**Galloping toy racehorse kit**

**Who it is for**
- A hobby-kit house sells construction kits to shops and school clubs. It renews its range every year and counts the pieces into bags by hand.
- It wants a battery-driven walking racehorse with a jockey, which the customer builds and then races.

**Goals**
- The horse gallops on its legs over a table or hard floor, and the builder can see how it works.
- A builder of eight or older puts it together with a screwdriver, without glue or solder. Joints beyond hand force arrive ready made.
- The builder can choose between two strides and correct a horse that runs in a curve.
- Few different pieces: left and right should be alike where they can be.

**Targets**
- Volume: 30,000 kits a year.
- Size, standing: at most 220 mm long, 85 mm wide and 105 mm high.
- Mass: at most 130 g with its cell.
- Speed: at least 0.3 m/s on a smooth, level floor.
- Power: one 1.5 V cell, about 1 W while running, 1.5 hours from a fresh alkaline cell.
- It stands on its own feet when switched off, wherever it stops.
- It survives a fall of 0.7 m from a table.

**Must fit**
- An IEC R6 (AA) cell, up to 14.5 mm across and 50.5 mm long, changed without tools. A cell put in backwards must make no contact.
- The clubs' track guide, held at the front by two 3 mm screws, 30 mm apart across the horse.

**Environment and standards**
- Dry rooms, dust, children's hands.
- EN 71-1 and EN 62115.

**Design reasoning**

## What a kick asks for

I design for 115 g, which weighs 1.13 N. About half of that rests on the hind feet.

To look like a gallop the horse should take about seven strides a second. With a crank throw of 6 mm, 420 rpm (44 rad/s) throws the rump at 0.006 × 44² = 11.6 m/s². That is more than gravity, so the horse hops. At the top of the crank's circle the hind feet press with 0.56 × (1 + 11.6/9.81) = 1.2 N. Rubber with a friction of 0.8 then pushes with about 1.0 N. This is the load case for the drive.

## Four legs from one pair of cranks

Both hind legs hang on crank pins and kick together. A guide rod ties the top of each hind leg to the front shaft, 92 mm ahead of the cranks. A drive rod runs from each crank pin to the top of the front leg. The two rods cross, 3.3 mm apart face to face. All four are the same piece, 93.6 mm between eyes.

| Choice | Taken | Alternative | Why it loses |
|---|---|---|---|
| Guiding the hind leg | Rod with eyes | Pin in a slot | The slot slides 24 mm a turn; an eye on its 3 mm pivot rubs about 2 mm at most |
| Moving the front legs | Rods from the crank pins | Second pair of cranks | Needs another shaft, and a drive carried over 92 mm |
| Front feet | Free rollers | Rubber feet | The front feet swing against the hind ones and would brake every kick |
| Reduction | Crown gear and spur pair | Single-start worm | At about 40% efficiency it stalls at 17 mN m; the kick needs 20 |

The guide hole is 21.2 mm above the crank pin and the floor about 49 mm below it. The floor's push therefore acts on the crank with a lever of 6 × 70.5/21.2 = 20 mm. The grip sweeps 36 mm. A second hole at 24.7 mm shortens the sweep to about 32 mm, which gives the two strides.

The cranks must turn backward at the top, because the feet press hardest there.

## Torque from 1.5 volts

A 130-size motor stalls at 2.5 mN m and runs loaded at about 7,000 rpm. An 8-tooth pinion on a 38-tooth crown, then 12 teeth on 42, give 16.6 to 1 and 420 rpm.

- **Needed:** 1.0 N × 20 mm = 20 mN m at the peak of a kick.
- **Available:** 2.5 × 16.6 × 0.7 = 29 mN m at stall. With the cell down to 1.1 V, 21 mN m are left, or 20.4 behind a thermal cut-out of 0.03 ohm. The cell's own resistance, about 0.15 ohm, cuts this to 23 mN m fresh and 17 at 1.1 V, too little for the kick. At 420 rpm it is only 0.6 × 16.6 × 0.7 = 7 mN m, so the motor slows in each kick.
- **Output gear:** 29 mN m / 10.5 mm = 2.8 N on teeth of module 0.5, 2 mm wide. With a form factor of 0.25 that is 2.8/(2 × 0.5 × 0.25) = 11 MPa, where acetal teeth bear about 25.
- **Output shaft:** hexagon steel, 2.6 mm across flats, with a section modulus of 1.8 mm³. If one leg does all the work, 3.5 N acts up to 22 mm outside the bearing, on the right, and bends it to 3.5 × 22/1.8 = 43 MPa; C45 bears some 200 in fatigue.
- **Crank:** its hexagon has pairs of crush ribs next to the corners. If one crank takes all the torque, three ribs on a 0.45 mm lever carry 21 N each, or 24 MPa, against a yield of about 65; their creep is to be tested.
- **Guide rod:** 1.0 N × 49/21.2 = 2.3 N of pull if one leg does all the work. The open eye of 1 mm wire, 2.1 mm in radius, then bends to 2.3 × 2.1/0.098 = 49 MPa, and even soft stainless steel yields only at about 210.

The crown gear is pushed away from the pinion, against a bushing and the flange of a brass eyelet. It has 0.2 mm of end play. The motor lies lengthwise, so the gear case stays 23 mm wide over its side walls, and 27 mm over the bearing bosses.

## Feet that grip, and can be trimmed

Each hind foot has a rubber ring, stretched from a 9.5 mm bore onto a 10.5 mm hub. Rubber against the floor is what moves the horse. The hub can be lowered 2 mm in a slot, which corrects a curved run; a square key stops it turning. The hoof's corners have a 2.3 mm radius. At a lean of 21° they stay at least 0.35 mm above the floor; sharp corners would come 0.7 mm lower.

## A cell that children change

The cell lies in an open cradle on the deck. It tips up by 16° and slides out backwards under the jockey, past two nubs that otherwise hold it down. Plastic wings at the plus end stop a reversed cell about 0.7 mm short of the contact. Two ribs stop the cell 1.7 mm behind its place, so a knock can't flatten the spring.

## Materials and processes

At 30,000 kits a year, moulds and dies are worth making, since their pieces need little further work.

| Pieces | Material | Process | What it asks of the shape |
|---|---|---|---|
| Deck, legs, head, tail, grip hubs | Translucent orange ABS | Injection moulding | Draft; windows under snaps, so the deck needs no side cores |
| Gear case, motor clip, gear sleeve | Clear ABS | Injection moulding | Case parted in the motor's plane; a slide for the deck face |
| Jockey, rollers | White ABS | Injection moulding | Hollow body and pegs |
| Gears, cranks, push pins, caps | Acetal | Injection moulding | Gates clear of the teeth |
| Hexagon shafts | Steel C45, nickel-plated | Sawn from drawn bar | Chamfered ends |
| Front shaft | Steel C45, nickel-plated | Cut from straightened wire | Chamfered ends |
| Rods | Stainless steel 304 | Wire bending | Same eye at both ends |
| Crank pins | Steel C10C, zinc-plated | Cold heading | Plain steps |
| Eyelets, bushings, spacer, shaft boss | Brass C260 | Cold heading | Boss broached afterwards |
| Terminals | Brass C260; spring steel 301 for the minus contact | Stamping | Flat blanks with bends |
| Grips, lead sleeves | Rubber | Cut from extruded tube | Plain rings |

Motor with cut-out, slide switch, cell, screws and washers are bought.

## Wiring without solder

Motor and switch arrive with their leads soldered on. Each free end hooks through an eye in a battery tag, and a rubber sleeve clamps it there. The leads pass through two holes in the deck and cross no moving joint.

A jammed horse draws 2.2 A, and with leads alone nothing would stop it. The motor therefore comes with a self-resetting thermal cut-out between one of its tags and the white lead. It lies flat on the can, 11 × 4.4 × 1.2 mm, in a pocket of the motor clip. It may add at most 0.03 ohm to the motor's 1.5/2.2 = 0.68 ohm, as all resistance takes torque from the kick.

## Building and service

1. Before packing, the brass boss is pressed onto the output shaft and the pinion onto the motor. Both are beyond a child's hand.
2. The builder fills the gear case, closes it with three screws, slides in the motor and adds its clip.
3. Gear case and switch are screwed to the deck; terminals, leads and front shaft follow.
4. Each crank pin is pushed through hind leg and drive rod into its crank, at about 35 N.
5. Rods, cranks and front legs go on, first on one side and then on the other; the shaft caps follow.
6. Tail, head, jockey and cell come last.

The push pins have ramped barbs and pull out by hand to change the stride.

## Check against the brief

| Target | Verdict |
|---|---|
| 220 × 85 × 105 mm | Met: 193 × 77 × 94 mm as drawn, and about 97 mm high with cranks down and grips lowered |
| 130 g | Met by estimate: 115 g; to be weighed |
| 0.3 m/s | To be tested. The grips push back at up to 18 mm × 44/s = 0.8 m/s, and the horse rolls on between kicks; I expect about 0.5 m/s |
| About 1 W | To be tested; the motor's data at 7,000 rpm give 1.5 V × 0.65 A = 0.98 W |
| 1.5 hours | To be tested. It needs 0.65 A × 1.5 h = 0.98 Ah before the voltage gets too low for the kick; the cell's discharge curve must show that |
| Stands when off | Met: the centre of mass lies some 40 mm ahead of the cranks. At every crank angle the hind grips stand less than 18 mm ahead of them, and the rollers more than 85 mm |
| Fall of 0.7 m | To be tested |
| R6 cell, no tools, safe if reversed | Met: room for 14.8 × 52 mm, nubs that snap by hand, and a gap of 0.7 mm if reversed |
| Track guide | Met: two 3.3 mm holes, 30 mm apart |
| Two strides, correction | Met: two rod holes, 2 mm of grip height; the effect on the run is to be tested |
| Screwdriver only | To be tested with children: crank pins take about 35 N by hand, and the cranks more. The two tightest joints come ready made |
| Left and right alike | Partly met: rods, cranks and front legs are common; hind legs and jockey's limbs are handed. The hind legs differ only in the second rod hole, 1 mm off the middle; whether it can move there is still to be worked out |
| EN 71-1, EN 62115 | To be tested. A finger reaches the gears through the case's rear window, 14 × 13 mm, and the two windows below, each 9.5 mm long; all three must be narrowed first |
| Dust | To be tested; if it clogs the gears, the case's windows must be closed |
| 30,000 a year | Met by the processes; not costed |

One weak spot I don't accept: the temperature at which the cut-out opens isn't chosen yet, so a jam may still overheat the motor. The motor's heat needs testing, and before release the cut-out must be tested with fresh and weak cells to stay closed in a race and to open before a jam overheats anything.

Three more stay open:
- Only the boss's press fit holds the output shaft endwise. If it slips in a fall, the shaft needs a retaining ring.
- Swapped motor leads turn the cranks the wrong way, and the grips then slip. The switch's free white lead must be cut too short for the rear tag.
- A nearly flat cell can't carry the kick's peak, and the cut-out's resistance adds to the loss. A higher reduction or a stronger motor is needed.

design.py (build123d, millimetres) builds the pieces and their assembly, and ends with product, the parts list, where each made piece names the folder of its shop programs. Its other words: bodies: what moves as one, the first standing still; joins: how the copies of a body hold; joints: a tree, each at 0 in the pose drawn; stops: copies that meet at the end of a range; loops: pins that close a linkage; couples: gears, screws, belts and cables; rolls: how it runs on the floor; cables: drawn only; order: each copy with the way it comes from, and how far; show: about six seconds of the product at work; along: threaded on before the wire is fixed; yearly: how many are made in a year; spec: the ratings, loads, sizes and flows of such a product; turn: leaves its place by turning; drives: what moves each axis; balances: it walks, flies, swims or balances; tolerances: datums, sizes and fits that matter, by piece. Part 1 of 2:

FILE: design.py
"""Galloping mechanical racehorse: one motor, two cranks and four crossed rods work four legs under a jockey."""

import math

from build123d import *

# Places are x ahead of the output shaft, y out from the middle and z above that shaft.

# Moulding and fits
DRAFT = 1.0
LEAST_DRAFT = 0.6
SHUT_OFF = 3.5  # where steel shuts on steel
PLATE = 2.0  # legs, head and tail
TIGHT, RIBS, RIB_WIDE = 0.1, 3, 0.3  # crush ribs in a socket stand this much inside their peg's size
LAND = 3.0  # the ribs grip over this length; three of them take about 35 N to push home
SNUG = 0.04  # play of a metal peg in its socket, between the ribs
PINCH = 0.04  # the motor's seat and the front shaft's loops press so far into what they hold
PEG_NOSE, BARB_WIDE, SLIT = 1.3, 1.2, (0.9, 1.2)  # of split pegs; the slit widens from root to tip
RUN = 0.2  # play of a moulded pivot
END_PLAY = 0.1
LEAD_IN = 0.3
PILOT_3, PILOT_2 = 2.4, 1.6  # for 3 mm and 2 mm tapping screws
CLEAR_3, CLEAR_2 = 3.3, 2.3

# Linkage
THROW = 6.0
CRANK_ANGLE = 106  # up from straight ahead
FRONT_X = 92.0  # the front shaft, level with the output shaft
ROD_LENGTH, WIRE, ROD_NECK = 93.6, 1.0, 1.5
PIVOT_D = 3.0  # front shaft, crank pins and the push pins' shoulders
EYE_R = (PIVOT_D + RUN + WIRE) / 2
EYE_SWEEP = 300
LONG_STRIDE, SHORT_STRIDE = (21.2, 0), (24.7, -1)  # rod holes, up the hind leg and back
FRONT_ARM, FRONT_SHANK = 26.0, 37.0
LEG_Y = 28.7  # inner face of all four legs
INNER_BOSS = 4.3
BOSS_D = 6.0
ROD_ROOM = WIRE + 2 * END_PLAY

# Legs and feet
HIND_TOP_R, HIND_BOSS_D, HIND_BOSS_H, HIND_RIB = 8.0, 7.6, 5.8, 7.2
HIND_ANKLE, HIND_SOLE, HOOF_HALF, HOOF_R = (-35.5, 5.6), -47.1, 8.1, 2.3
GRIP_BOSS_AT, GRIP_BOSS_D, GRIP_BOSS_H = -41.5, 8.4, 3.4
# The slot lies low and the hoof's corners are well rounded: at any setting the toe stays off the floor at the full lean of 21 degrees
GRIP_SLOT = 2.0  # the grip can be lowered so far
GRIP_D, GRIP_WIDE, HUB_LIP_D = 14.5, 7.0, 11.6
GRIP_BORE, HUB_D = 9.5, 10.5  # the grip is stretched by a tenth
HUB_LIP, HUB_WALL, HUB_KEY, HUB_KEY_HIGH = 0.9, 1.2, 4.0, 1.2
FRONT_TOP_R, FRONT_SOLE, FRONT_TOE = 6.0, -41.5, 3.9
FRONT_TOP_BOSS, FRONT_RING_D, FRONT_RING_H, ROLLER_BOSS = 6.0, 9.5, 3.0, 2.5
ROLLER_D, ROLLER_WIDE, ROLLER_HUB_D, ROLLER_HUB = 12.0, 2.2, 5.6, 2.5
STEP_D, STEP_LONG, STEP_THREAD = 2.8, 2.7, 4.3
WASHER = 0.3  # ISO 7089 M2
PIN_HEAD, PIN_SHANK_D = 1.2, 2.5
PIN_GRIP, PIN_BARB, PIN_RAMP = 4.3, 0.3, 28  # the pin pulls out by hand, to change the stride
FRONT_SHAFT, CAP_FLANGE_D, CAP_D, CAP_LONG = 74.0, 7.0, 4.8, 6.5

# Cranks
CRANK_Y, CRANK_HUB, CRANK_DISC_D, CRANK_DISC, CRANK_FACE = 17.2, 7.7, 10.0, 9.3, 10.3
CRANK_PIN_HEAD = (6.4, 0.9)
CRANK_PIN_TIP, CRANK_PIN_SUNK = (2.4, 5.0), 1.0  # the shoulder seats this deep in the crank
HEX_RIB_PITCH = 0.9  # the hexagon's ribs stand in pairs, next to its corners, and so carry the torque without play
CRANK_PIN_SEAT = CRANK_Y + CRANK_FACE - CRANK_PIN_SUNK
CRANK_PIN_SHOULDER = LEG_Y + HIND_BOSS_H + END_PLAY - CRANK_PIN_SEAT

# Gears, module 0.5: 38/8 x 42/12 = 16.6 to 1, so 7,000 rpm give 420 strides a minute
MODULE, PRESSURE_ANGLE, BACKLASH = 0.5, 20, 0.06
PINION_TEETH, CROWN_TEETH, SPUR_TEETH, WHEEL_TEETH = 8, 38, 12, 42
PINION_SHIFT, SPUR_SHIFT, WHEEL_SHIFT = 0.35, 0.3, -0.1
CROWN_X = MODULE * ((SPUR_TEETH + WHEEL_TEETH) / 2 + SPUR_SHIFT + WHEEL_SHIFT)
CROWN_R, CROWN_INNER_R, CROWN_DISC, CROWN_TOOTH, CROWN_BORE = 10.2, 9.1, 1.4, 1.05, 3.07
CROWN_HUB, SPUR_END, CROWN_LONG = 2.4, 7.9, 9.4
WHEEL_Y, WHEEL_WIDE, WHEEL_HUB_AF, WHEEL_HUB, WHEEL_RIM_D, WHEEL_WEB = -3.5, 2.0, 9.5, 4.5, 16.6, 1.6
PINION_TIP_R, PINION_BORE, PINION_LONG, PINION_X = 2.6, 1.94, 5.0, 21.0  # the bore is a press fit on the 130 motor's 2 mm shaft
HEX_AF, HEX_END_D, HEX_BORE = 2.6, 2.2, 3.15  # 3 mm over the corners
LONG_SHAFT, SHORT_SHAFT = 50.0, 24.8
NUT_AF, NUT_HEX, NUT_D, NUT_LONG, NUT_TIGHT = 7.0, 2.6, 5.6, 4.7, 0.08  # the boss is tight on any h11 bar, and holds the shaft endwise
EYELET_D, EYELET_LONG, EYELET_FLANGE_D, EYELET_FLANGE, EYELET_BORE = 3.9, 3.0, 5.5, 0.5, 3.1
EYELET_TIGHT = 0.05  # short ribs keep an eyelet in until the case shuts it in
BUSHING_D, BUSHING_LONG, SPACER_D, SPACER_LONG, SLEEVE_LONG = 6.0, 2.4, 4.2, 6.0, 5.6

# Gear case, parted in the motor's plane
SEAM_Y, CASE_Y, CASE_SIDE, CASE_WALL = -2.5, 11.5, 2.0, 1.4
CASE_REAR, CASE_FRONT, CASE_TOP, CASE_KEEL, CASE_CHIN = -12.0, 31.5, 11.5, -13.6, -11.3
CASE_STEP = (20.0, 23.0)  # the left half narrows to the motor's width here
KEEL_WINDOWS = [(-5, 4.5), (9, 18.5)]
BEARING_Y, BEARING_D = 13.5, 6.3
CASE_SCREWS, CASE_PILOT, SCREW_SEAT = [(-9.2, -10.7), (26.2, -8.2), (26.2, 8.2)], 6.5, 6.0
CASE_DOWELS, DOWEL_D = [(-9.6, 9.2), (22.3, 9.3)], 2.0
BOSS_WEB = 2.0  # webs join the front bosses fully to the walls, from so far inside the screws
EAR_X, EAR_Y, EAR_R, EAR_THICK = 6.5, 15.0, 3.5, 2.0
SEAT_END, SEAT_WALL, MOTOR_PLAY = 42.0, 1.3, 0.1
SEAT_FACET = 22  # four flats in the seat, so many degrees off the seam, centre the motor without play
TONGUE_WIDE, HOOK = 12.0, 0.7
CLIP_X, CLIP_BAND, CLIP_WALL, CLIP_WRAP = 42.2, 6.6, 1.3, 3.5
CLIP_BOX = (12.0, 15.0, 14.8)  # out from the motor's axis, high, long
CLIP_PAD, CLIP_PAD_WINDOW = (34.5, SEAT_END - 0.4, -5, 5), (37.3, 39.1, -3, 3)
OUTPUT_SEAT = WHEEL_Y - 2 * END_PLAY - BUSHING_LONG - EYELET_FLANGE  # the right eyelet of the output shaft
WALL_Y = CASE_Y - CASE_SIDE
CROWN_Y = EYELET_FLANGE + BUSHING_LONG - WALL_Y  # the crown meshes fully where its teeth push it, against bushing and eyelet

# 130-size motor
MOTOR_X, MOTOR_D, MOTOR_FLAT, MOTOR_CAN, MOTOR_LONG = 30.3, 20.1, 15.1, 20.0, 25.0
MOTOR_NOSE_D, MOTOR_SHAFT_D, MOTOR_SHAFT_OUT, MOTOR_SHAFT_LONG = 6.15, 2.0, 9.4, 38.0
MOTOR_TAG = (9.0, 3.2, 23.2)  # out from the axis, up or down, back from the face
CUT_OUT = (1.2, 5.5, 13.8, 18.2)  # the thermal cut-out on the can: thick, half its height, and from where to where back from the face
CUT_OUT_LEG = 4.8  # height of its free leg, which takes the lead

# Deck; its heights count from its top face
DECK, DECK_REAR, DECK_FRONT, DECK_HALF, DECK_WAIST = 3.0, -12.0, 104.0, 19.0, 17.0
DECK_Z = CASE_TOP + DECK
DECK_BOSS = 4.0
PEG_D, PEG_PITCH, PEG_GRIP, TAIL_X = 3.2, 8.0, 5.5, -4.0
PEG_BARB = 0.35
GUIDE_HOLE = (100.0, 15.0)
LOOP_Y, LOOP_TOP, LOOP_GAP, LOOP_R = (16.2, 24.0), 5.8, 3.4, 3.8
LEAD_HOLES, LEAD_HOLE_D, LEAD_D = [(32.0, 11.5), (86.0, 11.3)], 2.6, 1.2
SWITCH_X, SWITCH_Y, SWITCH_HOLES, SWITCH_TRAVEL = 71.0, 15.0, 19.0, 3.0
SWITCH_BODY, SWITCH_FLANGE, SWITCH_LUG_PITCH, SWITCH_LUG = (14.4, 7.4, 6.0), 0.5, 4.5, 3.5
KNOB = (5.0, 4.0, 5.5)

# Cradle for an IEC R6 (AA) cell, and its terminals
CELL_D, CELL_LONG = 14.3, 50.3
CRADLE_X, CRADLE_HALF, CRADLE_Y, CRADLE_WALL, CRADLE_HIGH, END_HIGH = 49.75, 29.25, 7.4, 1.5, 10.7, 14.8
END_RIB, TAG_THICK, CONTACT_THICK, LEAF_THICK, WING = 0.5, 0.4, 0.3, 0.2, 1.1
CONTACT_FACE = END_RIB + TAG_THICK + CONTACT_THICK
GROOVE = CONTACT_FACE + 0.15  # the cell's spring closes this play; the wings keep a reversed cell off the dimple
CONTACT_HALF, LEAF_HALF, FINGER, BARB, BARB_Z = 5.3, 3.7, 0.5, 0.5, 1.6
TAG_PLATE, TAG_Y, TAG_WIDE, TAG_LONG, TAG_EYE, TAG_BEND = (5.2, 10.0), 2.6, 3.0, 5.6, 4.1, 0.4
DIMPLE_D, DIMPLE, LIP, LIP_BEND = 3.6, 0.5, 2.0, 0.4
LEAF_FOLD_Z, LEAF_R, LEAF_TOP, LEAF_SLOPE, LEAF_TIP = 13.8, 0.8, 0.3, 21, 1.5
LEAF_FREE = 15  # degrees that the free leaf stands further out: 1.9 N or more on a cell of 49.2, about 700 MPa on one of 50.5
NUB_X, NUB_Y, NUB_Z = (29.5, 32.5), 6.85, (8.6, 9.7)  # a nub in each rear wall snaps over the cell
CELL_STOP, STOP_Y = 1.7, (4.3, 5.5)  # two ribs beside the leaf stop the cell so far behind its place, before the leaf takes a set
LEAD_SLEEVE = (4.4, 2.0, 3.0)
STIRRUP_X, STIRRUP_Z, STIRRUP_D = 53.0, 1.8, 2.8
CELL_X = CRADLE_X + CRADLE_HALF - CONTACT_FACE - DIMPLE - CELL_LONG
LEAF_REACH = CELL_X - (CRADLE_X - CRADLE_HALF + END_RIB + TAG_THICK) + 0.2

# Jockey; his joints count from his hip
HIP_X, HIP_Z = 51.7, 42.7
SHOULDER, HAND, JOCKEY_HEAD, JOCKEY_HEAD_R = (24.3, -3.3), (37.1, -16.1), (32.6, 1.3), 6.0
TORSO_HALF, TORSO_WALL, LIMB_Y, LIMB, LIMB_RIM, SOCKET_Y = 6.5, 1.5, 9.1, 1.9, 0.4, 8.0
HIP_PEG, HIP_CORE, ARM_PEG, ARM_CORE = 6.0, 4.2, 4.0, 2.4


def polar(r, degrees, about=(0, 0)):
    return (about[0] + r * math.cos(math.radians(degrees)), about[1] + r * math.sin(math.radians(degrees)))


def bearing(a, b):
    return math.degrees(math.atan2(b[1] - a[1], b[0] - a[0]))


def knee(pivot, arm, anchor, way):
    """The angle of an arm on that pivot whose end a rod ties to the anchor."""
    span = math.dist(pivot, anchor)
    return bearing(pivot, anchor) + way * math.degrees(math.acos((arm**2 + span**2 - ROD_LENGTH**2) / (2 * arm * span)))


FRONT_PIVOT = (FRONT_X, 0)
CRANK_PIN = polar(THROW, CRANK_ANGLE)
HIND_ANGLE = knee(CRANK_PIN, LONG_STRIDE[0], FRONT_PIVOT, 1)
FRONT_ANGLE = knee(FRONT_PIVOT, FRONT_ARM, CRANK_PIN, -1)
HIND_TOP = polar(LONG_STRIDE[0], HIND_ANGLE, CRANK_PIN)
FRONT_TOP = polar(FRONT_ARM, FRONT_ANGLE, FRONT_PIVOT)
ROLLER_AT = polar(-FRONT_SHANK, FRONT_ANGLE, FRONT_PIVOT)
AXLE = ROLLER_D / 2 - ROLLER_AT[1]  # the output shaft's height above the floor
GRIP_SET = (GRIP_D / 2 - AXLE - CRANK_PIN[1]) / math.sin(math.radians(HIND_ANGLE))  # at the top of its slot, the deck is level
GRIP_SLOT_AT = GRIP_SET - GRIP_SLOT / 2
GRIP_AT = polar(GRIP_SET, HIND_ANGLE, CRANK_PIN)
DRIVE_ROD_Y = LEG_Y - ROD_ROOM / 2
GUIDE_ROD_Y = DRIVE_ROD_Y - INNER_BOSS
CROWN_ANGLE = 180 / SPUR_TEETH - CRANK_ANGLE * WHEEL_TEETH / SPUR_TEETH
PINION_ANGLE = 180 / PINION_TEETH - CROWN_ANGLE * CROWN_TEETH / PINION_TEETH
RIGHT, LEFT = -1, 1
SIDES = (RIGHT, LEFT)


def outline(*corners):
    """A sketch through corners (x, y), or (x, y, radius) where they are rounded."""
    with BuildSketch() as sketch:
        Polygon(*[c[:2] for c in corners], align=None)
        for x, y, radius in (c for c in corners if len(c) == 3):
            fillet(sketch.vertices().sort_by_distance((x, y, 0))[0], radius)
    return sketch.sketch


def wrapped(*circles):
    """A sketch wrapped anticlockwise round circles (x, y, radius); a negative radius is a hollow, 0 a corner."""
    ways = [bearing(a, b) - 90 - math.degrees(math.asin((b[2] - a[2]) / math.dist(a[:2], b[:2]))) for a, b in zip(circles, circles[1:] + circles[:1])]
    with BuildSketch() as sketch:
        with BuildLine():
            for k, (a, b) in enumerate(zip(circles, circles[1:] + circles[:1])):
                turn = (ways[k] - ways[k - 1]) % 360 - (360 if a[2] < 0 else 0)
                if a[2]:
                    ThreePointArc(*[polar(a[2], ways[k - 1] + turn * f, a) for f in (0, 0.5, 1)])
                Line(polar(a[2], ways[k], a), polar(b[2], ways[k], b))
        make_face()
    return sketch.sketch


def oblong(x0, x1, y0, y1):
    return outline((x0, y0), (x1, y0), (x1, y1), (x0, y1))


def prism(sketch, start, end, draft=0.0, plane=Plane.XY):
    """A sketch carried from start to end along the plane's normal, narrowing by the draft."""
    with BuildPart() as part:
        with BuildSketch(plane.offset(start)):
            add(sketch)
        extrude(amount=end - start, taper=draft)
    return part.part


def stub(at, d, start, end, draft=0.0, mode=Mode.ADD, lead=0.0, plane=Plane.XY):
    """Adds a round boss, or cuts a hole: d across at start, narrowing by the draft, with a lead-in at its end."""
    long = abs(end - start)
    r = d / 2 - long * math.tan(math.radians(draft))
    tip = [(r, long - lead), (r - lead, long)] if lead else [(r, long)]
    with BuildPart() as part:
        with BuildSketch(Plane.XZ):
            Polygon((0, 0), (d / 2, 0), *tip, (0, long), align=None)
        revolve(axis=Axis.Z)
    add(Plane(plane.from_local_coords((*at, start)), z_dir=plane.z_dir * (end - start)).location * part.part, mode=mode)


def hole(at, d, start, end, draft=0.0, plane=Plane.XY):
    stub(at, d, start, end, draft, Mode.SUBTRACT, plane=plane)


def mouth(at, d, face, way):
    """Cuts the lead-in of a hole that goes up (way 1) or down from that face."""
    hole(at, d + 2 * LEAD_IN, face, face + way * LEAD_IN, 45)


def turned(profile):
    """Adds the solid that a profile of (radius, z) makes about Z."""
    revolve(Plane.XZ * outline(*profile), Axis.Z)


def hexagon(across_flats):
    with BuildSketch() as sketch:
        RegularPolygon(across_flats / 2, 6, major_radius=False)
    return sketch.sketch


def ribbed(d, play=RUN, tight=TIGHT):
    """The section of a socket whose crush ribs grip a peg d across."""
    with BuildSketch() as sketch:
        Circle((d + play) / 2)
        with PolarLocations(d / 2, RIBS, 30):
            Rectangle(1, RIB_WIDE, mode=Mode.SUBTRACT)
        Circle((d - tight) / 2)
    return sketch.sketch


def socket(at, d, face, ribs, floor, tight=TIGHT):
    """Cuts a socket for a metal peg d across: a lead-in at the face, a close guide, and crush ribs from there to the floor."""
    mouth(at, d + SNUG, face, math.copysign(1, floor - face))
    hole(at, d + SNUG, face, ribs)
    add(Pos(*at) * prism(ribbed(d, SNUG, tight), ribs, floor), mode=Mode.SUBTRACT)


def split_peg(d, grip, barb, ramp=0):
    """A peg along X, slit along Z. Its barbs catch behind a wall grip thick: squarely, or on a ramp so many degrees off square."""
    r, tip, crest = d / 2, grip + PEG_NOSE, grip + barb * math.tan(math.radians(ramp))
    root_gap, tip_gap = (wide / 2 for wide in SLIT)
    with BuildPart() as part:
        revolve(outline((grip, 0), (grip, r), (crest, r + barb), (crest + 0.25, r + barb), (tip, r - 0.2), (tip, 0)), Axis.X)
        add(prism(oblong(0, tip, -d, d), -BARB_WIDE / 2, BARB_WIDE / 2), mode=Mode.INTERSECT)
        stub((0, 0), d, 0, tip, lead=LEAD_IN, plane=Plane.YZ)
        add(prism(outline((0, -root_gap), (tip, -tip_gap), (tip, tip_gap), (0, root_gap)), -d, d), mode=Mode.SUBTRACT)
    return part.part


def involute(teeth, shift, tip=None):
    """The section of a spur gear, with a tooth on +X."""
    angle, pitch = math.radians(PRESSURE_ANGLE), MODULE * teeth / 2
    base, root, tip = pitch * math.cos(angle), pitch - MODULE * (1.25 - shift), tip or pitch + MODULE * (1 + shift)
    thick = MODULE * (math.pi / 2 + 2 * shift * math.tan(angle)) - BACKLASH

    def half(r):
        roll = math.acos(min(base / r, 1))
        return math.degrees(thick / (2 * pitch) + math.tan(angle) - angle - math.tan(roll) + roll)

    foot = max(base, root)
    with BuildSketch() as sketch:
        with BuildLine():
            for middle in (360 * k / teeth for k in range(teeth)):
                for way in (-1, 1):
                    ThreePointArc(*[polar(r, middle + way * half(r)) for r in (foot, (foot + tip) / 2, tip)])
                    if foot > root:
                        Line(*[polar(r, middle + way * half(foot)) for r in (root, foot)])
                ThreePointArc(*[polar(tip, middle + way * half(tip)) for way in (-1, 0, 1)])
                ThreePointArc(*[polar(root, middle + a) for a in (half(foot), 180 / teeth, 360 / teeth - half(foot))])
        make_face()
    return sketch.sketch


def other_hand(piece):
    with BuildPart() as part:
        add(piece)
        mirror(about=Plane.XZ, mode=Mode.REPLACE)
    return part.part


# ---------------------------------------------------------------- deck


def at_cradle_ends(solid):
    """A feature of the cradle's front end, drawn from the end wall's inner face, and its twin at the rear."""
    return [Pos(CRADLE_X + CRADLE_HALF, 0, 0) * solid, Pos(CRADLE_X - CRADLE_HALF, 0, 0) * solid.mirror(Plane.YZ)]


def both_sides(solid):
    return [solid, solid.mirror(Plane.XZ)]


def post(x0, x1, y0, y1, top, lean_x, lean_y):
    """A window's room from under the deck up to top, where it has these sizes."""
    dx, dy = ((top + DECK + 1) * math.tan(math.radians(lean)) for lean in (lean_x, lean_y))
    with BuildPart() as part:
        extrude(Plane.XZ * outline((x0 - dx, -DECK - 1), (x1 + dx, -DECK - 1), (x1, top), (x0, top)), 50, both=True)
        extrude(Plane.YZ * outline((y0 - dy, -DECK - 1), (y1 + dy, -DECK - 1), (y1, top), (y0, top)), 150, both=True, mode=Mode.INTERSECT)
    return part.part


def cell_nub():
    """The left nub that holds the cell down, and the window under it."""
    (x0, x1), (low, crest), wall = NUB_X, NUB_Z, CRADLE_Y + 0.15
    nub = prism(outline((wall, low), (wall, CRADLE_HIGH - 0.1), (NUB_Y, crest + 0.1), (NUB_Y, crest)), x0, x1, plane=Plane.YZ)
    with BuildPart() as window:
        extrude(Plane.YZ * outline((0, -DECK - 1), (wall + 0.15, -DECK - 1), (wall, low), (NUB_Y, crest), (0, crest)), DECK_FRONT)
        add(post(x0 - 0.1, x1 + 0.1, NUB_Y - 0.7, DECK_HALF, crest, SHUT_OFF, SHUT_OFF), mode=Mode.INTERSECT)
    return nub, window.part


def deck_windows():
    """Windows that open through the deck: arches for the jockey's feet, slots for the tags, ledges for the barbs and under the nubs."""
    r = (STIRRUP_D + 2 * RUN) / 2
    with BuildPart() as arch:
        extrude(Plane.XZ * wrapped((STIRRUP_X - r - 0.2, -DECK - 1, 0), (STIRRUP_X + r + 0.2, -DECK - 1, 0), (STIRRUP_X, STIRRUP_Z, r)), -DECK_HALF)
        add(post(0, DECK_FRONT, CRADLE_Y - 0.6, CRADLE_Y + CRADLE_WALL + 0.6, STIRRUP_Z + 2 * r, 0, SHUT_OFF), mode=Mode.INTERSECT)
    slot = post(-0.1, CRADLE_WALL + 0.2, TAG_Y - 0.55, TAG_Y + 0.55, (TAG_PLATE[1] + TAG_WIDE) / 2 + RUN, SHUT_OFF, SHUT_OFF)
    ledge = post(-GROOVE - 0.15, 0.15, CONTACT_HALF + 0.1, CRADLE_Y - 0.6, BARB_Z + END_PLAY, SHUT_OFF, SHUT_OFF)
    return [*both_sides(arch.part), *both_sides(cell_nub()[1]), *at_cradle_ends(slot), *[w for s in both_sides(ledge) for w in at_cradle_ends(s)]]


def shaft_loop(top, r, drop=0.0):
    """The left loop under the deck that carries the front shaft, or the room inside it."""
    lean = (DECK_Z + 2 * LOOP_R) * math.tan(math.radians(SHUT_OFF))
    with BuildPart() as part:
        extrude(Plane.XZ * wrapped((FRONT_X + top, 0, 0), (FRONT_X - top, 0, 0), (FRONT_X, -DECK_Z - drop, r)), -LEG_Y)
        taper = outline((LOOP_Y[0], 0), (LOOP_Y[0] + lean, -DECK_Z - 2 * LOOP_R), (LOOP_Y[1] - lean, -DECK_Z - 2 * LOOP_R), (LOOP_Y[1], 0))
        extrude(Plane.YZ * taper, DECK_FRONT, mode=Mode.INTERSECT)
    return part.part


def loop_rooms():
    """Two small ribs in each loop pinch the shaft, so that it stays while rods and legs go on."""
    r, middle = PIVOT_D / 2 - PINCH, sum(LOOP_Y) / 2
    with BuildPart() as part:
        add(shaft_loop(LOOP_GAP, (PIVOT_D + RUN) / 2, END_PLAY))
        for way in (-1, 1):
            rib = oblong(FRONT_X + way * r, FRONT_X + way * LOOP_R, -DECK_Z - PIVOT_D, 0.6 - DECK_Z)
            extrude(Plane.XZ.offset(-middle) * rib, RIB_WIDE, both=True, mode=Mode.SUBTRACT)
    return both_sides(part.part)


def cradle_end():
    """An end wall with the wings and the groove that hold a terminal."""
    outer, wing, half = CRADLE_Y + CRADLE_WALL, GROOVE + WING, CRADLE_Y - 0.8
    with BuildPart() as part:
        add(prism(oblong(0, CRADLE_WALL, -half, half), 0, END_HIGH, LEAST_DRAFT))
        gable = outline((-outer, 0), (outer, 0), (outer, 8.5), (3.7, END_HIGH, 1), (-3.7, END_HIGH, 1), (-outer, 8.5))
        extrude(Plane.YZ * gable, wing, both=True, mode=Mode.INTERSECT)
        inner, side = LEAF_HALF + RUN, CONTACT_HALF + END_PLAY
        cheek = outline((-wing, inner), (-GROOVE, inner), (-GROOVE, side), (CRADLE_WALL / 2, side), (CRADLE_WALL / 2, half), (-GROOVE, half), (-GROOVE, outer), (-wing, outer))
        add(both_sides(prism(cheek, 0, CRADLE_HIGH, LEAST_DRAFT)))
        for y in (-2.2, 0.6):
            add(prism(oblong(-END_RIB, CRADLE_WALL / 2, y - 0.6, y + 0.6), 0, TAG_PLATE[1], LEAST_DRAFT))
    return part.part


def cradle_side():
    """The left wall: a high rear piece, and a stepped front piece."""
    rear, front = (CRADLE_X + way * (CRADLE_HALF - GROOVE - WING / 2) for way in (-1, 1))
    with BuildPart() as part:
        extrude(Plane.XZ * outline((rear, 0), (38.3, 0), (33.9, CRADLE_HIGH, 1), (rear, CRADLE_HIGH)), -DECK_HALF)
        extrude(Plane.XZ * outline((48.3, 0), (front, 0), (front, CRADLE_HIGH), (60, CRADLE_HIGH, 1), (57.7, 6), (50.2, 6, 1)), -DECK_HALF)
        add(prism(oblong(0, DECK_FRONT, CRADLE_Y, CRADLE_Y + CRADLE_WALL), 0, END_HIGH, LEAST_DRAFT), mode=Mode.INTERSECT)
    return part.part


def make_deck():
    edge = [(DECK_REAR, DECK_HALF, 8), (13, DECK_HALF), (15, DECK_WAIST), (57.5, DECK_WAIST), (59.5, DECK_HALF), (DECK_FRONT, DECK_HALF, 4.5)]
    with BuildPart() as part:
        extrude(outline(*[(x, -y, *r) for x, y, *r in edge], *edge[::-1]), -DECK)
        fillet(part.faces().sort_by(Axis.Z)[0].edges(), 0.5)
        # The front shaft lies in two loops, under a cross wall that takes the horse's weight
        add(both_sides(shaft_loop(LOOP_TOP, LOOP_R)))
        add(loop_rooms(), mode=Mode.SUBTRACT)
        add(prism(oblong(FRONT_X - 1.3, FRONT_X + 1.3, -15, 15), -DECK, -DECK_Z + PIVOT_D / 2, DRAFT))
        add(prism(oblong(FRONT_X - 1.1, FRONT_X + 1.1, -13, 13), 0, -1.5, 10), mode=Mode.SUBTRACT)
        # Cradle
        add(at_cradle_ends(cradle_end()))
        add(both_sides(cradle_side()))
        add(both_sides(cell_nub()[0]))
        add(both_sides(prism(oblong(CRADLE_X - CRADLE_HALF + GROOVE + WING / 2, CELL_X - CELL_STOP, *STOP_Y), 0, CRADLE_HIGH, LEAST_DRAFT)))
        add(prism(oblong(32, 67, -3.2, 3.2), 0, -0.8), mode=Mode.SUBTRACT)
        add(deck_windows(), mode=Mode.SUBTRACT)
        # Gearbox bosses, and ribs that locate its ears
        for s in SIDES:
            stub((EAR_X, s * EAR_Y), BOSS_D, 0, DECK_BOSS, DRAFT)
            for end in (-DECK, DECK_BOSS):
                hole((EAR_X, s * EAR_Y), PILOT_3, 0, end, -LEAST_DRAFT)
            with BuildSketch(Plane.XY.offset(-DECK)):
                for way in (-1, 1):
                    with Locations((EAR_X + way * 5.5, s * (EAR_Y + 0.4))):
                        SlotOverall(5, 1.2, rotation=-way * s * 55)
            extrude(amount=-1)
        # Sockets of tail and head
        for way in (-1, 1):
            tail, head = (TAIL_X + way * PEG_PITCH / 2, 0), (FRONT_X + way * PEG_PITCH / 2, 0)
            stub(tail, BOSS_D, 0, DECK_BOSS, DRAFT)
            for end in (DECK_BOSS, -DECK):
                hole(tail, PEG_D, 0, end, -LEAST_DRAFT)
            hole(tail, PEG_D + 2 * PEG_BARB + RUN, DECK_BOSS - PEG_GRIP, -DECK)
            stub(head, BOSS_D + 0.4, -DECK, -PEG_GRIP, DRAFT)
            hole(head, PEG_D, -PEG_GRIP, 0, -LEAST_DRAFT)
            hole((GUIDE_HOLE[0], way * GUIDE_HOLE[1]), CLEAR_3, 0, -DECK)
        # Seat of the switch, and the leads' holes
        for way in (-1, 1):
            at = (SWITCH_X + way * SWITCH_HOLES / 2, SWITCH_Y)
            stub(at, 4, -DECK, -DECK - 3.5, DRAFT)
            hole(at, PILOT_2, 0, -DECK - 3.5, -LEAST_DRAFT)
        notch = SWITCH_BODY[0] / 2 + RUN
        add(prism(oblong(SWITCH_X - notch, SWITCH_X + notch, SWITCH_Y - SWITCH_BODY[1] / 2 - RUN, LOOP_Y[1]), 0, -DECK), mode=Mode.SUBTRACT)
        for at in LEAD_HOLES:
            hole(at, LEAD_HOLE_D, 0, -DECK)
    return part.part


# ---------------------------------------------------------------- gear case (z runs outward from the seam)

MOTOR_SIDE = MOTOR_FLAT / 2 + MOTOR_PLAY
NARROW = CASE_Y + SEAM_Y  # depth of the right half, and of the left beside the motor


def case_depth(s):
    return CASE_Y - s * SEAM_Y


def case_body(s, inset, floor):
    """A half's outside, or with inset and floor the room inside it."""
    depth, front = case_depth(s), MOTOR_X - CASE_WALL if inset else CASE_FRONT
    shape = outline((CASE_REAR + inset, CASE_KEEL + inset, 2.8 - inset), (CASE_STEP[0], CASE_CHIN + inset), (front, CASE_CHIN + inset), (front, CASE_TOP + 1 - 1.8 * inset), (CASE_REAR + inset, CASE_TOP + 1 - 1.8 * inset))
    with BuildPart() as part:
        extrude(shape, depth - floor, taper=LEAST_DRAFT)
        if s == LEFT:
            x0, x1 = (x - inset for x in CASE_STEP)
            extrude(Plane.XZ * outline((x0, depth - floor), (x1, NARROW - floor), (SEAT_END, NARROW - floor), (SEAT_END, depth + 1), (x0, depth + 1)), 20, both=True, mode=Mode.SUBTRACT)
    return part.part


def motor_section(grown=0.0):
    with BuildSketch() as sketch:
        Circle(MOTOR_D / 2 + grown)
        Rectangle(MOTOR_FLAT + 2 * grown, 2 * MOTOR_D, mode=Mode.INTERSECT)
    return sketch.sketch


ALONG_MOTOR = Plane((0, 0, 0), x_dir=(0, 0, -1), z_dir=(1, 0, 0))


def motor_room():
    """The motor's room in a half, with the hole for its nose."""
    with BuildSketch() as seat:
        add(motor_section(MOTOR_PLAY))
        for way in (-1, 1):
            Rectangle(2 * MOTOR_D, MOTOR_D - 2 * PINCH, rotation=way * SEAT_FACET, mode=Mode.INTERSECT)
    with BuildPart() as part:
        add(prism(seat.sketch, MOTOR_X - 1, MOTOR_X + MOTOR_LONG + END_PLAY, plane=ALONG_MOTOR))
        add(prism(oblong(MOTOR_X - 0.08, MOTOR_X + MOTOR_LONG + 0.18, -20, 20), 0, MOTOR_SIDE + 1, LEAST_DRAFT), mode=Mode.INTERSECT)
        stub((0, 0), MOTOR_NOSE_D + MOTOR_PLAY, MOTOR_X - 2 * CASE_WALL, MOTOR_X + 1, plane=ALONG_MOTOR)
    return part.part


def case_windows(s):
    """Notches in the walls, open to the seam: behind, below and toward the deck."""
    rear, below, above = (3.2, 3.0, 5.5) if s == RIGHT else (10.0, 9.5, 6.0)
    notches = [(-14.5, -8.5, -7.2, 7.2, rear), (*KEEL_WINDOWS[0], -15, -9, below), (*KEEL_WINDOWS[1], -15, -9, below + 2 * (s == RIGHT)), (-6.5, 19.5 if s == RIGHT else 6.5, 8.5, 13.5, above)]
    return [prism(oblong(*n[:4]), 0, n[4], SHUT_OFF) for n in notches]


def rear_panel(s):
    """The sunk panel round the rear window."""
    top = case_depth(s) - CASE_SIDE
    with BuildPart() as part:
        add(prism(oblong(CASE_REAR - 3, 0, -8.2, 8.2), 0, top, SHUT_OFF))
        add(prism(oblong(CASE_REAR - 6, CASE_REAR + 0.5, -12, 12), 0, top, LEAST_DRAFT), mode=Mode.INTERSECT)
    return part.part


def keel_panels():
    """The right half's sunk panels round the two windows below."""
    top = NARROW - CASE_SIDE
    skin = prism(outline((CASE_REAR, -20), (CASE_STEP[0], -20), (CASE_STEP[0], CASE_CHIN + 0.4), (CASE_REAR, CASE_KEEL + 0.4)), 0, top, LEAST_DRAFT)
    return [prism(oblong(x0 - 0.9, x1 + 0.9, -17, -9), 0, top, SHUT_OFF) & skin for x0, x1 in KEEL_WINDOWS]


def eyelet_seat(s, x):
    """Where an eyelet's flange bears; on the right, the output shaft's stands on a boss."""
    return SEAM_Y - OUTPUT_SEAT if (s, x) == (RIGHT, 0) else case_depth(s) - CASE_SIDE


def boss_webs():
    """They fill the corners behind the two front screw bosses, and the nook between the upper one and its dowel's boss."""
    (x, y), dowel, wall = CASE_SCREWS[2], CASE_DOWELS[1], CASE_WALL / 2
    front, inner = MOTOR_X - wall, y - BOSS_WEB
    upper = outline(dowel, (x, inner), (front, inner), (front, CASE_TOP - wall), (dowel[0], CASE_TOP - wall))
    return [prism(web, NARROW - CASE_SIDE + 1, 0, LEAST_DRAFT) for web in (upper, oblong(x, front, CASE_CHIN + wall, -inner))]


def case_half(s):
    """What both halves have: walls, motor seat, bearings, screw bosses and the ear."""
    depth = case_depth(s)
    floor, ear, bearing_face = depth - CASE_SIDE, EAR_Y - s * SEAM_Y, BEARING_Y - s * SEAM_Y
    with BuildPart() as part:
        add(case_body(s, 0, 0))
        with BuildPart(mode=Mode.ADD):
            add(prism(motor_section(MOTOR_PLAY + SEAT_WALL), CASE_FRONT - 1, SEAT_END, plane=ALONG_MOTOR))
            add(prism(oblong(0, SEAT_END, -20, 20), 0, 5.2 if s == RIGHT else NARROW, DRAFT), mode=Mode.INTERSECT)
        add(case_body(s, CASE_WALL, CASE_SIDE), mode=Mode.SUBTRACT)
        for at in CASE_SCREWS + CASE_DOWELS:
            top = floor if at[0] < 0 else NARROW - CASE_SIDE
            with BuildPart(mode=Mode.ADD):
                stub(at, 5.4 if at in CASE_SCREWS else 4.0, top + 1, 0, LEAST_DRAFT)
                if s == RIGHT and at in CASE_SCREWS:
                    stub(at, 8.6, top + 1, SCREW_SEAT - 1.5, LEAST_DRAFT)
                add(case_body(s, 0, 0), mode=Mode.INTERSECT)
        add(boss_webs())
        for x in (0, CROWN_X):
            seat = eyelet_seat(s, x)
            stub((x, 0), BEARING_D, depth, bearing_face)
            if s == RIGHT and x:
                stub((x, 0), 9.5, depth, depth + 0.6)
            if seat < floor:
                stub((x, 0), BOSS_D + 0.1, floor, seat, DRAFT)
            socket((x, 0), EYELET_D, seat, seat + EYELET_LONG - LAND / 2, seat + EYELET_LONG + END_PLAY, EYELET_TIGHT)
            hole((x, 0), 2.2 if x else 3.7, seat, bearing_face, LEAST_DRAFT)  # the short shaft is shut in
        # Ear and its gussets
        lug = wrapped((EAR_X - 7, depth - 1, 0), (EAR_X + 7, depth - 1, 0), (EAR_X, ear, EAR_R))
        add(prism(lug, -CASE_TOP, EAR_THICK - CASE_TOP, plane=Plane.XZ))
        gusset = outline((CASE_TOP - 1, depth - 0.5), (CASE_TOP - 1, depth + 3), (CASE_TOP - EAR_THICK, depth + 3), (5, depth - 0.5))
        for way in (-1, 1):
            extrude(Plane.YZ.offset(EAR_X + way * 3.7) * gusset, 0.55, both=True)
        hole((EAR_X, ear), CLEAR_3, -CASE_TOP, EAR_THICK - CASE_TOP, plane=Plane.XZ)
        add(motor_room(), mode=Mode.SUBTRACT)
        add([*case_windows(s), rear_panel(s)], mode=Mode.SUBTRACT)
        split(bisect_by=Plane.XZ.offset(-CASE_TOP))
    return part.part


def motor_tongue():
    """The long tongue whose hook holds the motor in."""
    end = MOTOR_X + MOTOR_LONG + RUN
    barb = MOTOR_FLAT / 2 - HOOK  # the hook is shallow, so that the tongue rides over the motor
    shape = outline((MOTOR_X, MOTOR_SIDE), (end, MOTOR_SIDE), (end, barb), (end + 0.6, barb), (end + 2.2, MOTOR_SIDE + 0.3), (end + 2.2, NARROW), (MOTOR_X, NARROW))
    half = TONGUE_WIDE / 2
    with BuildPart() as part:
        add(prism(shape, -half, half, plane=Plane.XZ))
        extrude(outline((MOTOR_X, -half), (end + 2.2, -half, 1.5), (end + 2.2, half, 1.5), (MOTOR_X, half)), NARROW, mode=Mode.INTERSECT)
    return part.part


def make_case_right():
    with BuildPart() as part:
        add(case_half(RIGHT))
        add(motor_tongue())
        add(keel_panels(), mode=Mode.SUBTRACT)
        for x, y in CASE_SCREWS:
            with BuildSketch(Plane.XY.offset(SCREW_SEAT)):
                with Locations((x, y)):
                    Circle(3.1)
                    with Locations((0, math.copysign(3, y))):
                        Rectangle(6.2, 6)
                    if x < 0:
                        with Locations((-3, -1.45)):
                            Rectangle(6, 9.1)
            extrude(amount=NARROW - SCREW_SEAT, mode=Mode.SUBTRACT)
            hole((x, y), CLEAR_3 + 0.1, 0, NARROW, LEAST_DRAFT)
        for at in CASE_DOWELS:
            stub(at, DOWEL_D, 0, -2.4, lead=LEAD_IN)
            hole(at, DOWEL_D + 0.2, NARROW, 1.5, DRAFT)  # cored out
    return part.part


def make_case_left():
    with BuildPart() as part:
        add(case_half(LEFT))
        for at in CASE_SCREWS:
            hole(at, PILOT_3 + 0.05, 0, CASE_PILOT, LEAST_DRAFT)
            hole(at, PILOT_3 + 0.4, case_depth(LEFT), CASE_PILOT, DRAFT)
        for at in CASE_DOWELS:
            hole(at, DOWEL_D + 0.12, 0, CASE_PILOT, LEAST_DRAFT)
        hole(CASE_DOWELS[0], PILOT_3, case_depth(LEFT), CASE_PILOT + CASE_WALL, DRAFT)
        add(prism(oblong(*CLIP_PAD), NARROW - 0.3, NARROW + 1.4, 10))
        add(prism(oblong(*CLIP_PAD_WINDOW), NARROW + 1.4, MOTOR_SIDE - 0.5, DRAFT), mode=Mode.SUBTRACT)
        mirror(about=Plane.XZ, mode=Mode.REPLACE)
    return part.part


def make_motor_clip():
    out, high, long = CLIP_BOX
    flat, wall = MOTOR_FLAT / 2, CLIP_WALL
    room, half = flat + CUT_OUT[0] + RUN, CUT_OUT[1] + RUN
    with BuildSketch() as band:
        add(motor_section(wall))
        add(motor_section(), mode=Mode.SUBTRACT)
        split(bisect_by=Plane.YZ.offset(-CLIP_WRAP))
    with BuildPart() as part:
        add(prism(band.sketch, CLIP_BAND, 0, LEAST_DRAFT))
        add(prism(band.sketch, CLIP_BAND, CLIP_BAND + wall))
        add(prism(oblong(flat, out, -high / 2, high / 2), CLIP_BAND, CLIP_BAND + wall))
        # Cover and pocket for the cut-out on the can; its legs run on into the hood
        add(prism(oblong(flat + 0.5, room + wall, -high / 2, high / 2), CLIP_BAND, 0, LEAST_DRAFT))
        add(prism(oblong(flat - 1, room, -half, half), 0, CLIP_BAND + wall, LEAST_DRAFT), mode=Mode.SUBTRACT)
        hood = [(flat + 0.2, high / 2 - wall), (flat + 0.2, high / 2), (out, high / 2)]
        hood = outline(*[(x, -y) for x, y in hood], *hood[::-1], (out - wall, high / 2 - wall), (out - wall, wall - high / 2))
        add(prism(hood, CLIP_BAND + wall, long, LEAST_DRAFT))
        add(prism(oblong(flat, out + 1, -1.7, 1.7), long, long - 3, DRAFT), mode=Mode.SUBTRACT)
    return part.part


# ---------------------------------------------------------------- gears and shafts


def make_pinion():
    with BuildPart() as part:
        extrude(involute(PINION_TEETH, PINION_SHIFT, PINION_TIP_R), PINION_LONG)
        hole((0, 0), PINION_BORE, 0, PINION_LONG)
    return part.part


def make_crown_gear():
    tooth = outline((-0.52, CROWN_DISC), (0.52, CROWN_DISC), (0.15, CROWN_DISC + CROWN_TOOTH), (-0.15, CROWN_DISC + CROWN_TOOTH))
    tooth = prism(tooth, CROWN_INNER_R, CROWN_R - 0.05, plane=Plane.YZ)
    with BuildPart() as part:
        stub((0, 0), 2 * CROWN_R, 0, CROWN_DISC)
        with PolarLocations(0, CROWN_TEETH):
            add(tooth)
        stub((0, 0), 7.5, CROWN_DISC, CROWN_HUB)
        add(prism(involute(SPUR_TEETH, SPUR_SHIFT), CROWN_HUB, SPUR_END))
        stub((0, 0), 4.95, SPUR_END, CROWN_LONG, DRAFT)
        hole((0, 0), CROWN_BORE, 0, SPUR_END)  # straight, so that the crown can't tilt out of mesh
        hole((0, 0), CROWN_BORE, SPUR_END, CROWN_LONG, -2 * DRAFT)
        mouth((0, 0), CROWN_BORE, 0, 1)
    return part.part


def make_output_gear():
    with BuildPart() as part:
        extrude(involute(WHEEL_TEETH, WHEEL_SHIFT), WHEEL_WIDE)
        hole((0, 0), WHEEL_RIM_D, WHEEL_WIDE, WHEEL_WEB, 30)
        add(prism(hexagon(WHEEL_HUB_AF), WHEEL_WEB, WHEEL_HUB))
        add(prism(hexagon(NUT_AF + END_PLAY), WHEEL_WIDE, WHEEL_HUB), mode=Mode.SUBTRACT)
        hole((0, 0), HEX_BORE, 0, WHEEL_WIDE)
    return part.part


def hex_shaft(long):
    r = HEX_END_D / 2
    with BuildPart() as part:
        extrude(hexagon(HEX_AF), long)
        revolve(Plane.XZ * outline((0, 0), (r, 0), (r + 1, 1), (r + 1, long - 1), (r, long), (0, long)), Axis.Z, mode=Mode.INTERSECT)
    return part.part


def make_output_shaft():
    return hex_shaft(LONG_SHAFT)


def make_crown_shaft():
    return hex_shaft(SHORT_SHAFT)


def make_shaft_boss():
    with BuildPart() as part:
        extrude(hexagon(NUT_AF), NUT_HEX)
        stub((0, 0), NUT_D, NUT_HEX, NUT_LONG)
        extrude(hexagon(HEX_AF - NUT_TIGHT), NUT_LONG, mode=Mode.SUBTRACT)
        hole((0, 0), HEX_AF + 2 * LEAD_IN, 0, 2 * LEAD_IN, 45)
    return part.part


def ring(outer, bore, long):
    with BuildPart() as part:
        stub((0, 0), outer, 0, long)
        hole((0, 0), bore, 0, long)
    return part.part


def make_eyelet():
    with BuildPart() as part:
        stub((0, 0), EYELET_FLANGE_D, 0, -EYELET_FLANGE)
        stub((0, 0), EYELET_D, 0, EYELET_LONG, lead=0.15)
        hole((0, 0), EYELET_BORE, -EYELET_FLANGE, EYELET_LONG)
    return part.part


def make_bushing():
    return ring(BUSHING_D, HEX_BORE, BUSHING_LONG)


def make_spacer():
    return ring(SPACER_D, HEX_BORE, SPACER_LONG)


def make_gear_sleeve():
    with BuildPart() as part:
        stub((0, 0), BUSHING_D, 0, SLEEVE_LONG - 1, LEAST_DRAFT)
        stub((0, 0), 5, SLEEVE_LONG - 1, SLEEVE_LONG)
        hole((0, 0), HEX_BORE, 0, SLEEVE_LONG)
    return part.part


# ---------------------------------------------------------------- cranks, rods and legs (z runs outward, x up the leg)


def crank_socket():
    """The section in which the crank grips the output shaft."""
    with BuildSketch() as sketch:
        add(hexagon(HEX_AF + SNUG))
        with PolarLocations(HEX_AF / 2, RIBS, 30), GridLocations(0, HEX_RIB_PITCH, 1, 2):
            Rectangle(TIGHT, RIB_WIDE, mode=Mode.SUBTRACT)
    return sketch.sketch


def make_crank():
    pin, floor, seat = (THROW, 0), LONG_SHAFT / 2 - CRANK_Y, CRANK_FACE - CRANK_PIN_SUNK
    with BuildPart() as part:
        stub((0, 0), BOSS_D, CRANK_HUB, 0, LEAST_DRAFT)
        add(prism(wrapped((1.8, -1.4, 0), (*pin, 2.25), (1.8, 1.4, 0)), CRANK_HUB, 1.1, LEAST_DRAFT))
        stub((0, 0), CRANK_DISC_D, CRANK_HUB, CRANK_DISC)
        stub(pin, BOSS_D + 0.2, CRANK_HUB, CRANK_FACE)
        extrude(hexagon(HEX_AF + SNUG), floor - LAND, mode=Mode.SUBTRACT)
        extrude(crank_socket(), floor, mode=Mode.SUBTRACT)
        hole((0, 0), PIVOT_D + 2 * LEAD_IN, 0, 2 * LEAD_IN, 45)
        mouth(pin, PIVOT_D + SNUG, CRANK_FACE, -1)
        hole(pin, PIVOT_D + SNUG, CRANK_FACE, seat)
        hole(pin, CRANK_PIN_TIP[0] + SNUG, seat, CRANK_HUB)
        add(Pos(*pin) * prism(ribbed(CRANK_PIN_TIP[0], SNUG), CRANK_HUB, 0), mode=Mode.SUBTRACT)
    return part.part


def crank_pin_profile():
    (head_d, head), (tip_d, tip), neck = CRANK_PIN_HEAD, CRANK_PIN_TIP, CRANK_PIN_SHOULDER
    return [(0, -neck - tip), (tip_d / 2 - LEAD_IN, -neck - tip), (tip_d / 2, -neck - tip + LEAD_IN), (tip_d / 2, -neck), (PIVOT_D / 2, -neck), (PIVOT_D / 2, 0), (head_d / 2, 0), (head_d / 2, head - 0.3), (head_d / 2 - 0.4, head), (0, head)]


def make_crank_pin():
    with BuildPart() as part:
        turned(crank_pin_profile())
    return part.part


NECK_TURN = math.degrees(math.acos(ROD_NECK / (EYE_R + ROD_NECK)))  # the reverse bend that centres an eye on the rod
NECK_X = math.sqrt((EYE_R + ROD_NECK) ** 2 - ROD_NECK**2)


def make_rod():
    eye = [polar(EYE_R, 90 - NECK_TURN + EYE_SWEEP * f) for f in (1, 0.5, 0)]
    neck = [polar(ROD_NECK, 270 - NECK_TURN * f, (NECK_X, ROD_NECK)) for f in (1, 0.5, 0)]
    with BuildPart() as part:
        with BuildLine() as path:
            first = ThreePointArc(*eye)
            ThreePointArc(*neck)
            Line((NECK_X, 0), (ROD_LENGTH - NECK_X, 0))
            for arc in (neck, eye):
                ThreePointArc(*[(ROD_LENGTH - x, y) for x, y in arc[::-1]])
        with BuildSketch(Plane(first @ 0, z_dir=first % 0)):
            Circle(WIRE / 2)
        sweep(path=path.wire())
    return part.part


def make_push_pin():
    """It lies along X, as in its mould."""
    with BuildPart() as part:
        stub((0, 0), BOSS_D, 0, -PIN_HEAD, lead=0.25, plane=Plane.YZ)
        stub((0, 0), PIVOT_D, 0, ROD_ROOM, plane=Plane.YZ)
        add(Pos(ROD_ROOM, 0, 0) * split_peg(PIN_SHANK_D, PIN_GRIP, PIN_BARB, PIN_RAMP))
    return part.part


def hub_groove():
    with BuildPart() as part:
        with BuildSketch():
            with Locations((GRIP_SLOT_AT, 0)):
                RectangleRounded(HUB_KEY + GRIP_SLOT + END_PLAY, HUB_KEY + END_PLAY, 0.6)
        extrude(amount=HUB_KEY_HIGH + END_PLAY)
    return part.part


def make_hind_leg_right():
    ankle, ankle_half = HIND_ANKLE
    heel = [(ankle, ankle_half + 3, -3), (HIND_SOLE + HOOF_R, HOOF_HALF - HOOF_R, HOOF_R)]
    shape = wrapped((LONG_STRIDE[0], 0, HIND_TOP_R), *heel, *[(x, -y, r) for x, y, r in heel[::-1]])
    rib = outline((-HIND_RIB, PLATE), (HIND_RIB, PLATE), (HIND_BOSS_D / 2 - 0.5, HIND_BOSS_H - 0.8), (0.5 - HIND_BOSS_D / 2, HIND_BOSS_H - 0.8))
    with BuildPart() as part:
        extrude(shape, PLATE)
        fillet(part.faces().sort_by(Axis.Z)[-1].edges(), 0.4)
        stub((0, 0), HIND_BOSS_D, PLATE, HIND_BOSS_H, DRAFT)
        for plane in (Plane.XZ, Plane.YZ):
            extrude(plane * rib, 0.55, both=True)
        hole((0, 0), PIVOT_D + RUN, 0, HIND_BOSS_H, -LEAST_DRAFT)
        mouth((0, 0), PIVOT_D + RUN, HIND_BOSS_H, -1)
        for at in (LONG_STRIDE, SHORT_STRIDE):
            stub(at, BOSS_D, 0, -INNER_BOSS, DRAFT)
        for at in (LONG_STRIDE, SHORT_STRIDE):
            hole(at, PIN_SHANK_D, -INNER_BOSS, PLATE)
            hole(at, PIN_SHANK_D + 2 * PIN_BARB + RUN, PIN_GRIP - INNER_BOSS, PLATE)
        # The grip is set up or down in a slot, and keyed in a groove behind it
        with BuildSketch(Plane.XY.offset(PLATE)):
            with Locations((GRIP_BOSS_AT, 0)):
                SlotCenterToCenter(GRIP_SLOT, GRIP_BOSS_D)
        extrude(amount=GRIP_BOSS_H - PLATE)
        with BuildSketch():
            with Locations((GRIP_SLOT_AT, 0)):
                SlotCenterToCenter(GRIP_SLOT, CLEAR_3)
        extrude(amount=GRIP_BOSS_H, taper=LEAST_DRAFT, mode=Mode.SUBTRACT)
        add(hub_groove(), mode=Mode.SUBTRACT)
    return part.part


def make_hind_leg_left():
    return other_hand(make_hind_leg_right())


def make_grip_hub():
    """z = 0 bears on the hoof; the cup opens toward it, and the grip is shut in between hoof and lip."""
    floor, end = -GRIP_WIDE + HUB_WALL - HUB_LIP, -GRIP_WIDE - HUB_LIP
    with BuildPart() as part:
        stub((0, 0), HUB_D, -GRIP_WIDE, 0, LEAST_DRAFT, lead=0.5)
        stub((0, 0), HUB_LIP_D, -GRIP_WIDE, end, lead=0.2)
        hole((0, 0), HUB_D - 2 * HUB_WALL, 0, floor, LEAST_DRAFT)
        stub((0, 0), BOSS_D - 0.4, floor, 0, LEAST_DRAFT)
        with BuildSketch():
            RectangleRounded(HUB_KEY, HUB_KEY, 0.7)
        extrude(amount=HUB_KEY_HIGH)
        hole((0, 0), PILOT_3, HUB_KEY_HIGH, end)
    return part.part

def make_grip():
    """It has its free bore; stretched on the hub, it stands 0.4 higher all round."""
    return ring(GRIP_D, GRIP_BORE, GRIP_WIDE)


def make_front_leg():
    top, foot = (FRONT_ARM, 0), (-FRONT_SHANK, 0)
    with BuildPart() as part:
        extrude(wrapped((FRONT_ARM - 0.5, 0, FRONT_TOP_R), (FRONT_SOLE + 0.8, FRONT_TOE - 0.8, 0.8), (FRONT_SOLE + 0.8, 0.8 - FRONT_TOE, 0.8)), PLATE)
        fillet(part.faces().sort_by(Axis.Z)[-1].edges(), 0.4)
        stub(top, BOSS_D - 0.4, PLATE, FRONT_TOP_BOSS, DRAFT)
        hole(top, PIN_SHANK_D, 0, FRONT_TOP_BOSS)
        hole(top, PIN_SHANK_D + 2 * PIN_BARB + RUN, PIN_GRIP, FRONT_TOP_BOSS)
        stub((0, 0), FRONT_RING_D, PLATE, FRONT_RING_H)
        stub((0, 0), BOSS_D, 0, -INNER_BOSS, DRAFT)
        hole((0, 0), PIVOT_D + RUN, -INNER_BOSS, FRONT_RING_H)
        mouth((0, 0), PIVOT_D + RUN, -INNER_BOSS, 1)
        stub(foot, BOSS_D - 0.6, 0, -ROLLER_BOSS)
        hole(foot, PILOT_2, -ROLLER_BOSS, PLATE)
    return part.part


def make_roller():
    with BuildPart() as part:
        stub((0, 0), ROLLER_D, 0, ROLLER_WIDE)
        fillet(part.faces().sort_by(Axis.Z)[-1].edges(), 0.4)
        stub((0, 0), ROLLER_HUB_D, ROLLER_WIDE, ROLLER_HUB)
        hole((0, 0), STEP_D + RUN, 0, ROLLER_HUB)
    return part.part


def make_front_shaft():
    with BuildPart() as part:
        stub((0, 0), PIVOT_D, 0, FRONT_SHAFT)
        chamfer(part.edges().filter_by(GeomType.CIRCLE), LEAD_IN)
    return part.part


CAP_Y = LEG_Y + FRONT_RING_H + END_PLAY


def make_shaft_cap():
    floor = FRONT_SHAFT / 2 - CAP_Y
    with BuildPart() as part:
        stub((0, 0), CAP_FLANGE_D, 0, 1.4, lead=0.3)
        stub((0, 0), CAP_D + 0.2, 1.4, CAP_LONG, DRAFT, lead=0.3)
        socket((0, 0), PIVOT_D, 0, floor - LAND - LEAD_IN, floor)
        hole((0, 0), 1.6, 0, CAP_LONG)
    return part.part


# ---------------------------------------------------------------- head, tail and jockey (x ahead, y up, z to the right)

FLANGE, HEAD_FOOT, TAIL_FOOT = 1.4, (15, 7), (14, 6)
MANE_HIGH, MANE_THICK = 2.0, 1.0
REIN = (HIP_X + HAND[0] - FRONT_X, HIP_Z + HAND[1] - DECK_Z)  # where the jockey holds the neck


def foot_with_pegs(long, wide):
    """Adds the flange on which head or tail stands, and its two pegs."""
    with BuildSketch(Plane.XZ) as flange:
        SlotOverall(long, wide)
    extrude(flange.sketch, -FLANGE)
    for way in (-1, 1):
        add(Pos(way * PEG_PITCH / 2, 0, 0) * Rot(0, 0, -90) * split_peg(PEG_D, PEG_GRIP + END_PLAY, PEG_BARB))


def sockets(at, peg, face):
    """Cuts a socket for a peg from each side, cored on to the middle."""
    for way in (-1, 1):
        add(Pos(*at) * prism(ribbed(peg), way * face, way * (face - LAND)), mode=Mode.SUBTRACT)
        hole(at, peg - 0.8, way * face, 0, DRAFT)


def make_head():
    withers, poll = (-10.2, 14.6), (19.6, 32.4)
    shape = outline((-6.2, 0), (5.3, 0), (21.4, 16), (41.6, 6.9, 2.2), (46.3, 12.9, 2.2), (19.6, 36.9, 0.6), poll, withers, (-6.2, 8))
    mane = outline((withers[0], withers[1] + MANE_HIGH, 0.6), withers, (withers[0] + 1, withers[1] - 1), (poll[0] + 1, poll[1] - 1), (poll[0] + 1, poll[1] + MANE_HIGH + 0.6))
    with BuildPart() as part:
        extrude(shape, PLATE / 2, both=True)
        fillet([e for f in part.faces().filter_by(Plane.XY) for e in f.edges()], 0.4)
        extrude(mane, MANE_THICK / 2, both=True)
        foot_with_pegs(*HEAD_FOOT)
        extrude(Plane.YZ * outline((FLANGE, -3.4), (7, -PLATE / 2), (7, PLATE / 2), (FLANGE, 3.4)), 0.6, both=True)
        for way in (-1, 1):
            stub(REIN, BOSS_D + 0.4, 0, way * SOCKET_Y, LEAST_DRAFT)
        sockets(REIN, ARM_PEG, SOCKET_Y)
        hole((27, 25.6), 2.8, -PLATE, PLATE)  # eye
    return part.part


def make_tail():
    with BuildPart() as part:
        extrude(outline((-51.5, 6.2, 0.7), (-40.6, 2.8), (-7.5, 0), (6.4, 0), (6.4, 6.8, 4), (-39.3, 11), (-51.5, 8.7, 0.7)), PLATE / 2, both=True)
        fillet([e for f in part.faces().filter_by(Plane.XY) for e in f.edges()], 0.4)
        foot_with_pegs(*TAIL_FOOT)
    return part.part


def torso_room():
    """The jockey's body is open below and in front."""
    half = TORSO_HALF - TORSO_WALL + 0.2
    with BuildPart() as part:
        add(prism(oblong(3.9, 28.2, -half, half), 14, -6, LEAST_DRAFT, Plane.XZ))
        extrude(outline((0, -14), (30, -14), (30, 5), (22.5, 5), (22.4, 1.5), (6.5, 4), (0, 3.4)), TORSO_HALF, both=True, mode=Mode.INTERSECT)
    return part.part


def spine_slab():
    return prism(oblong(0, 45, -1.25, 1.25), -8, 6, LEAST_DRAFT, Plane.XZ)
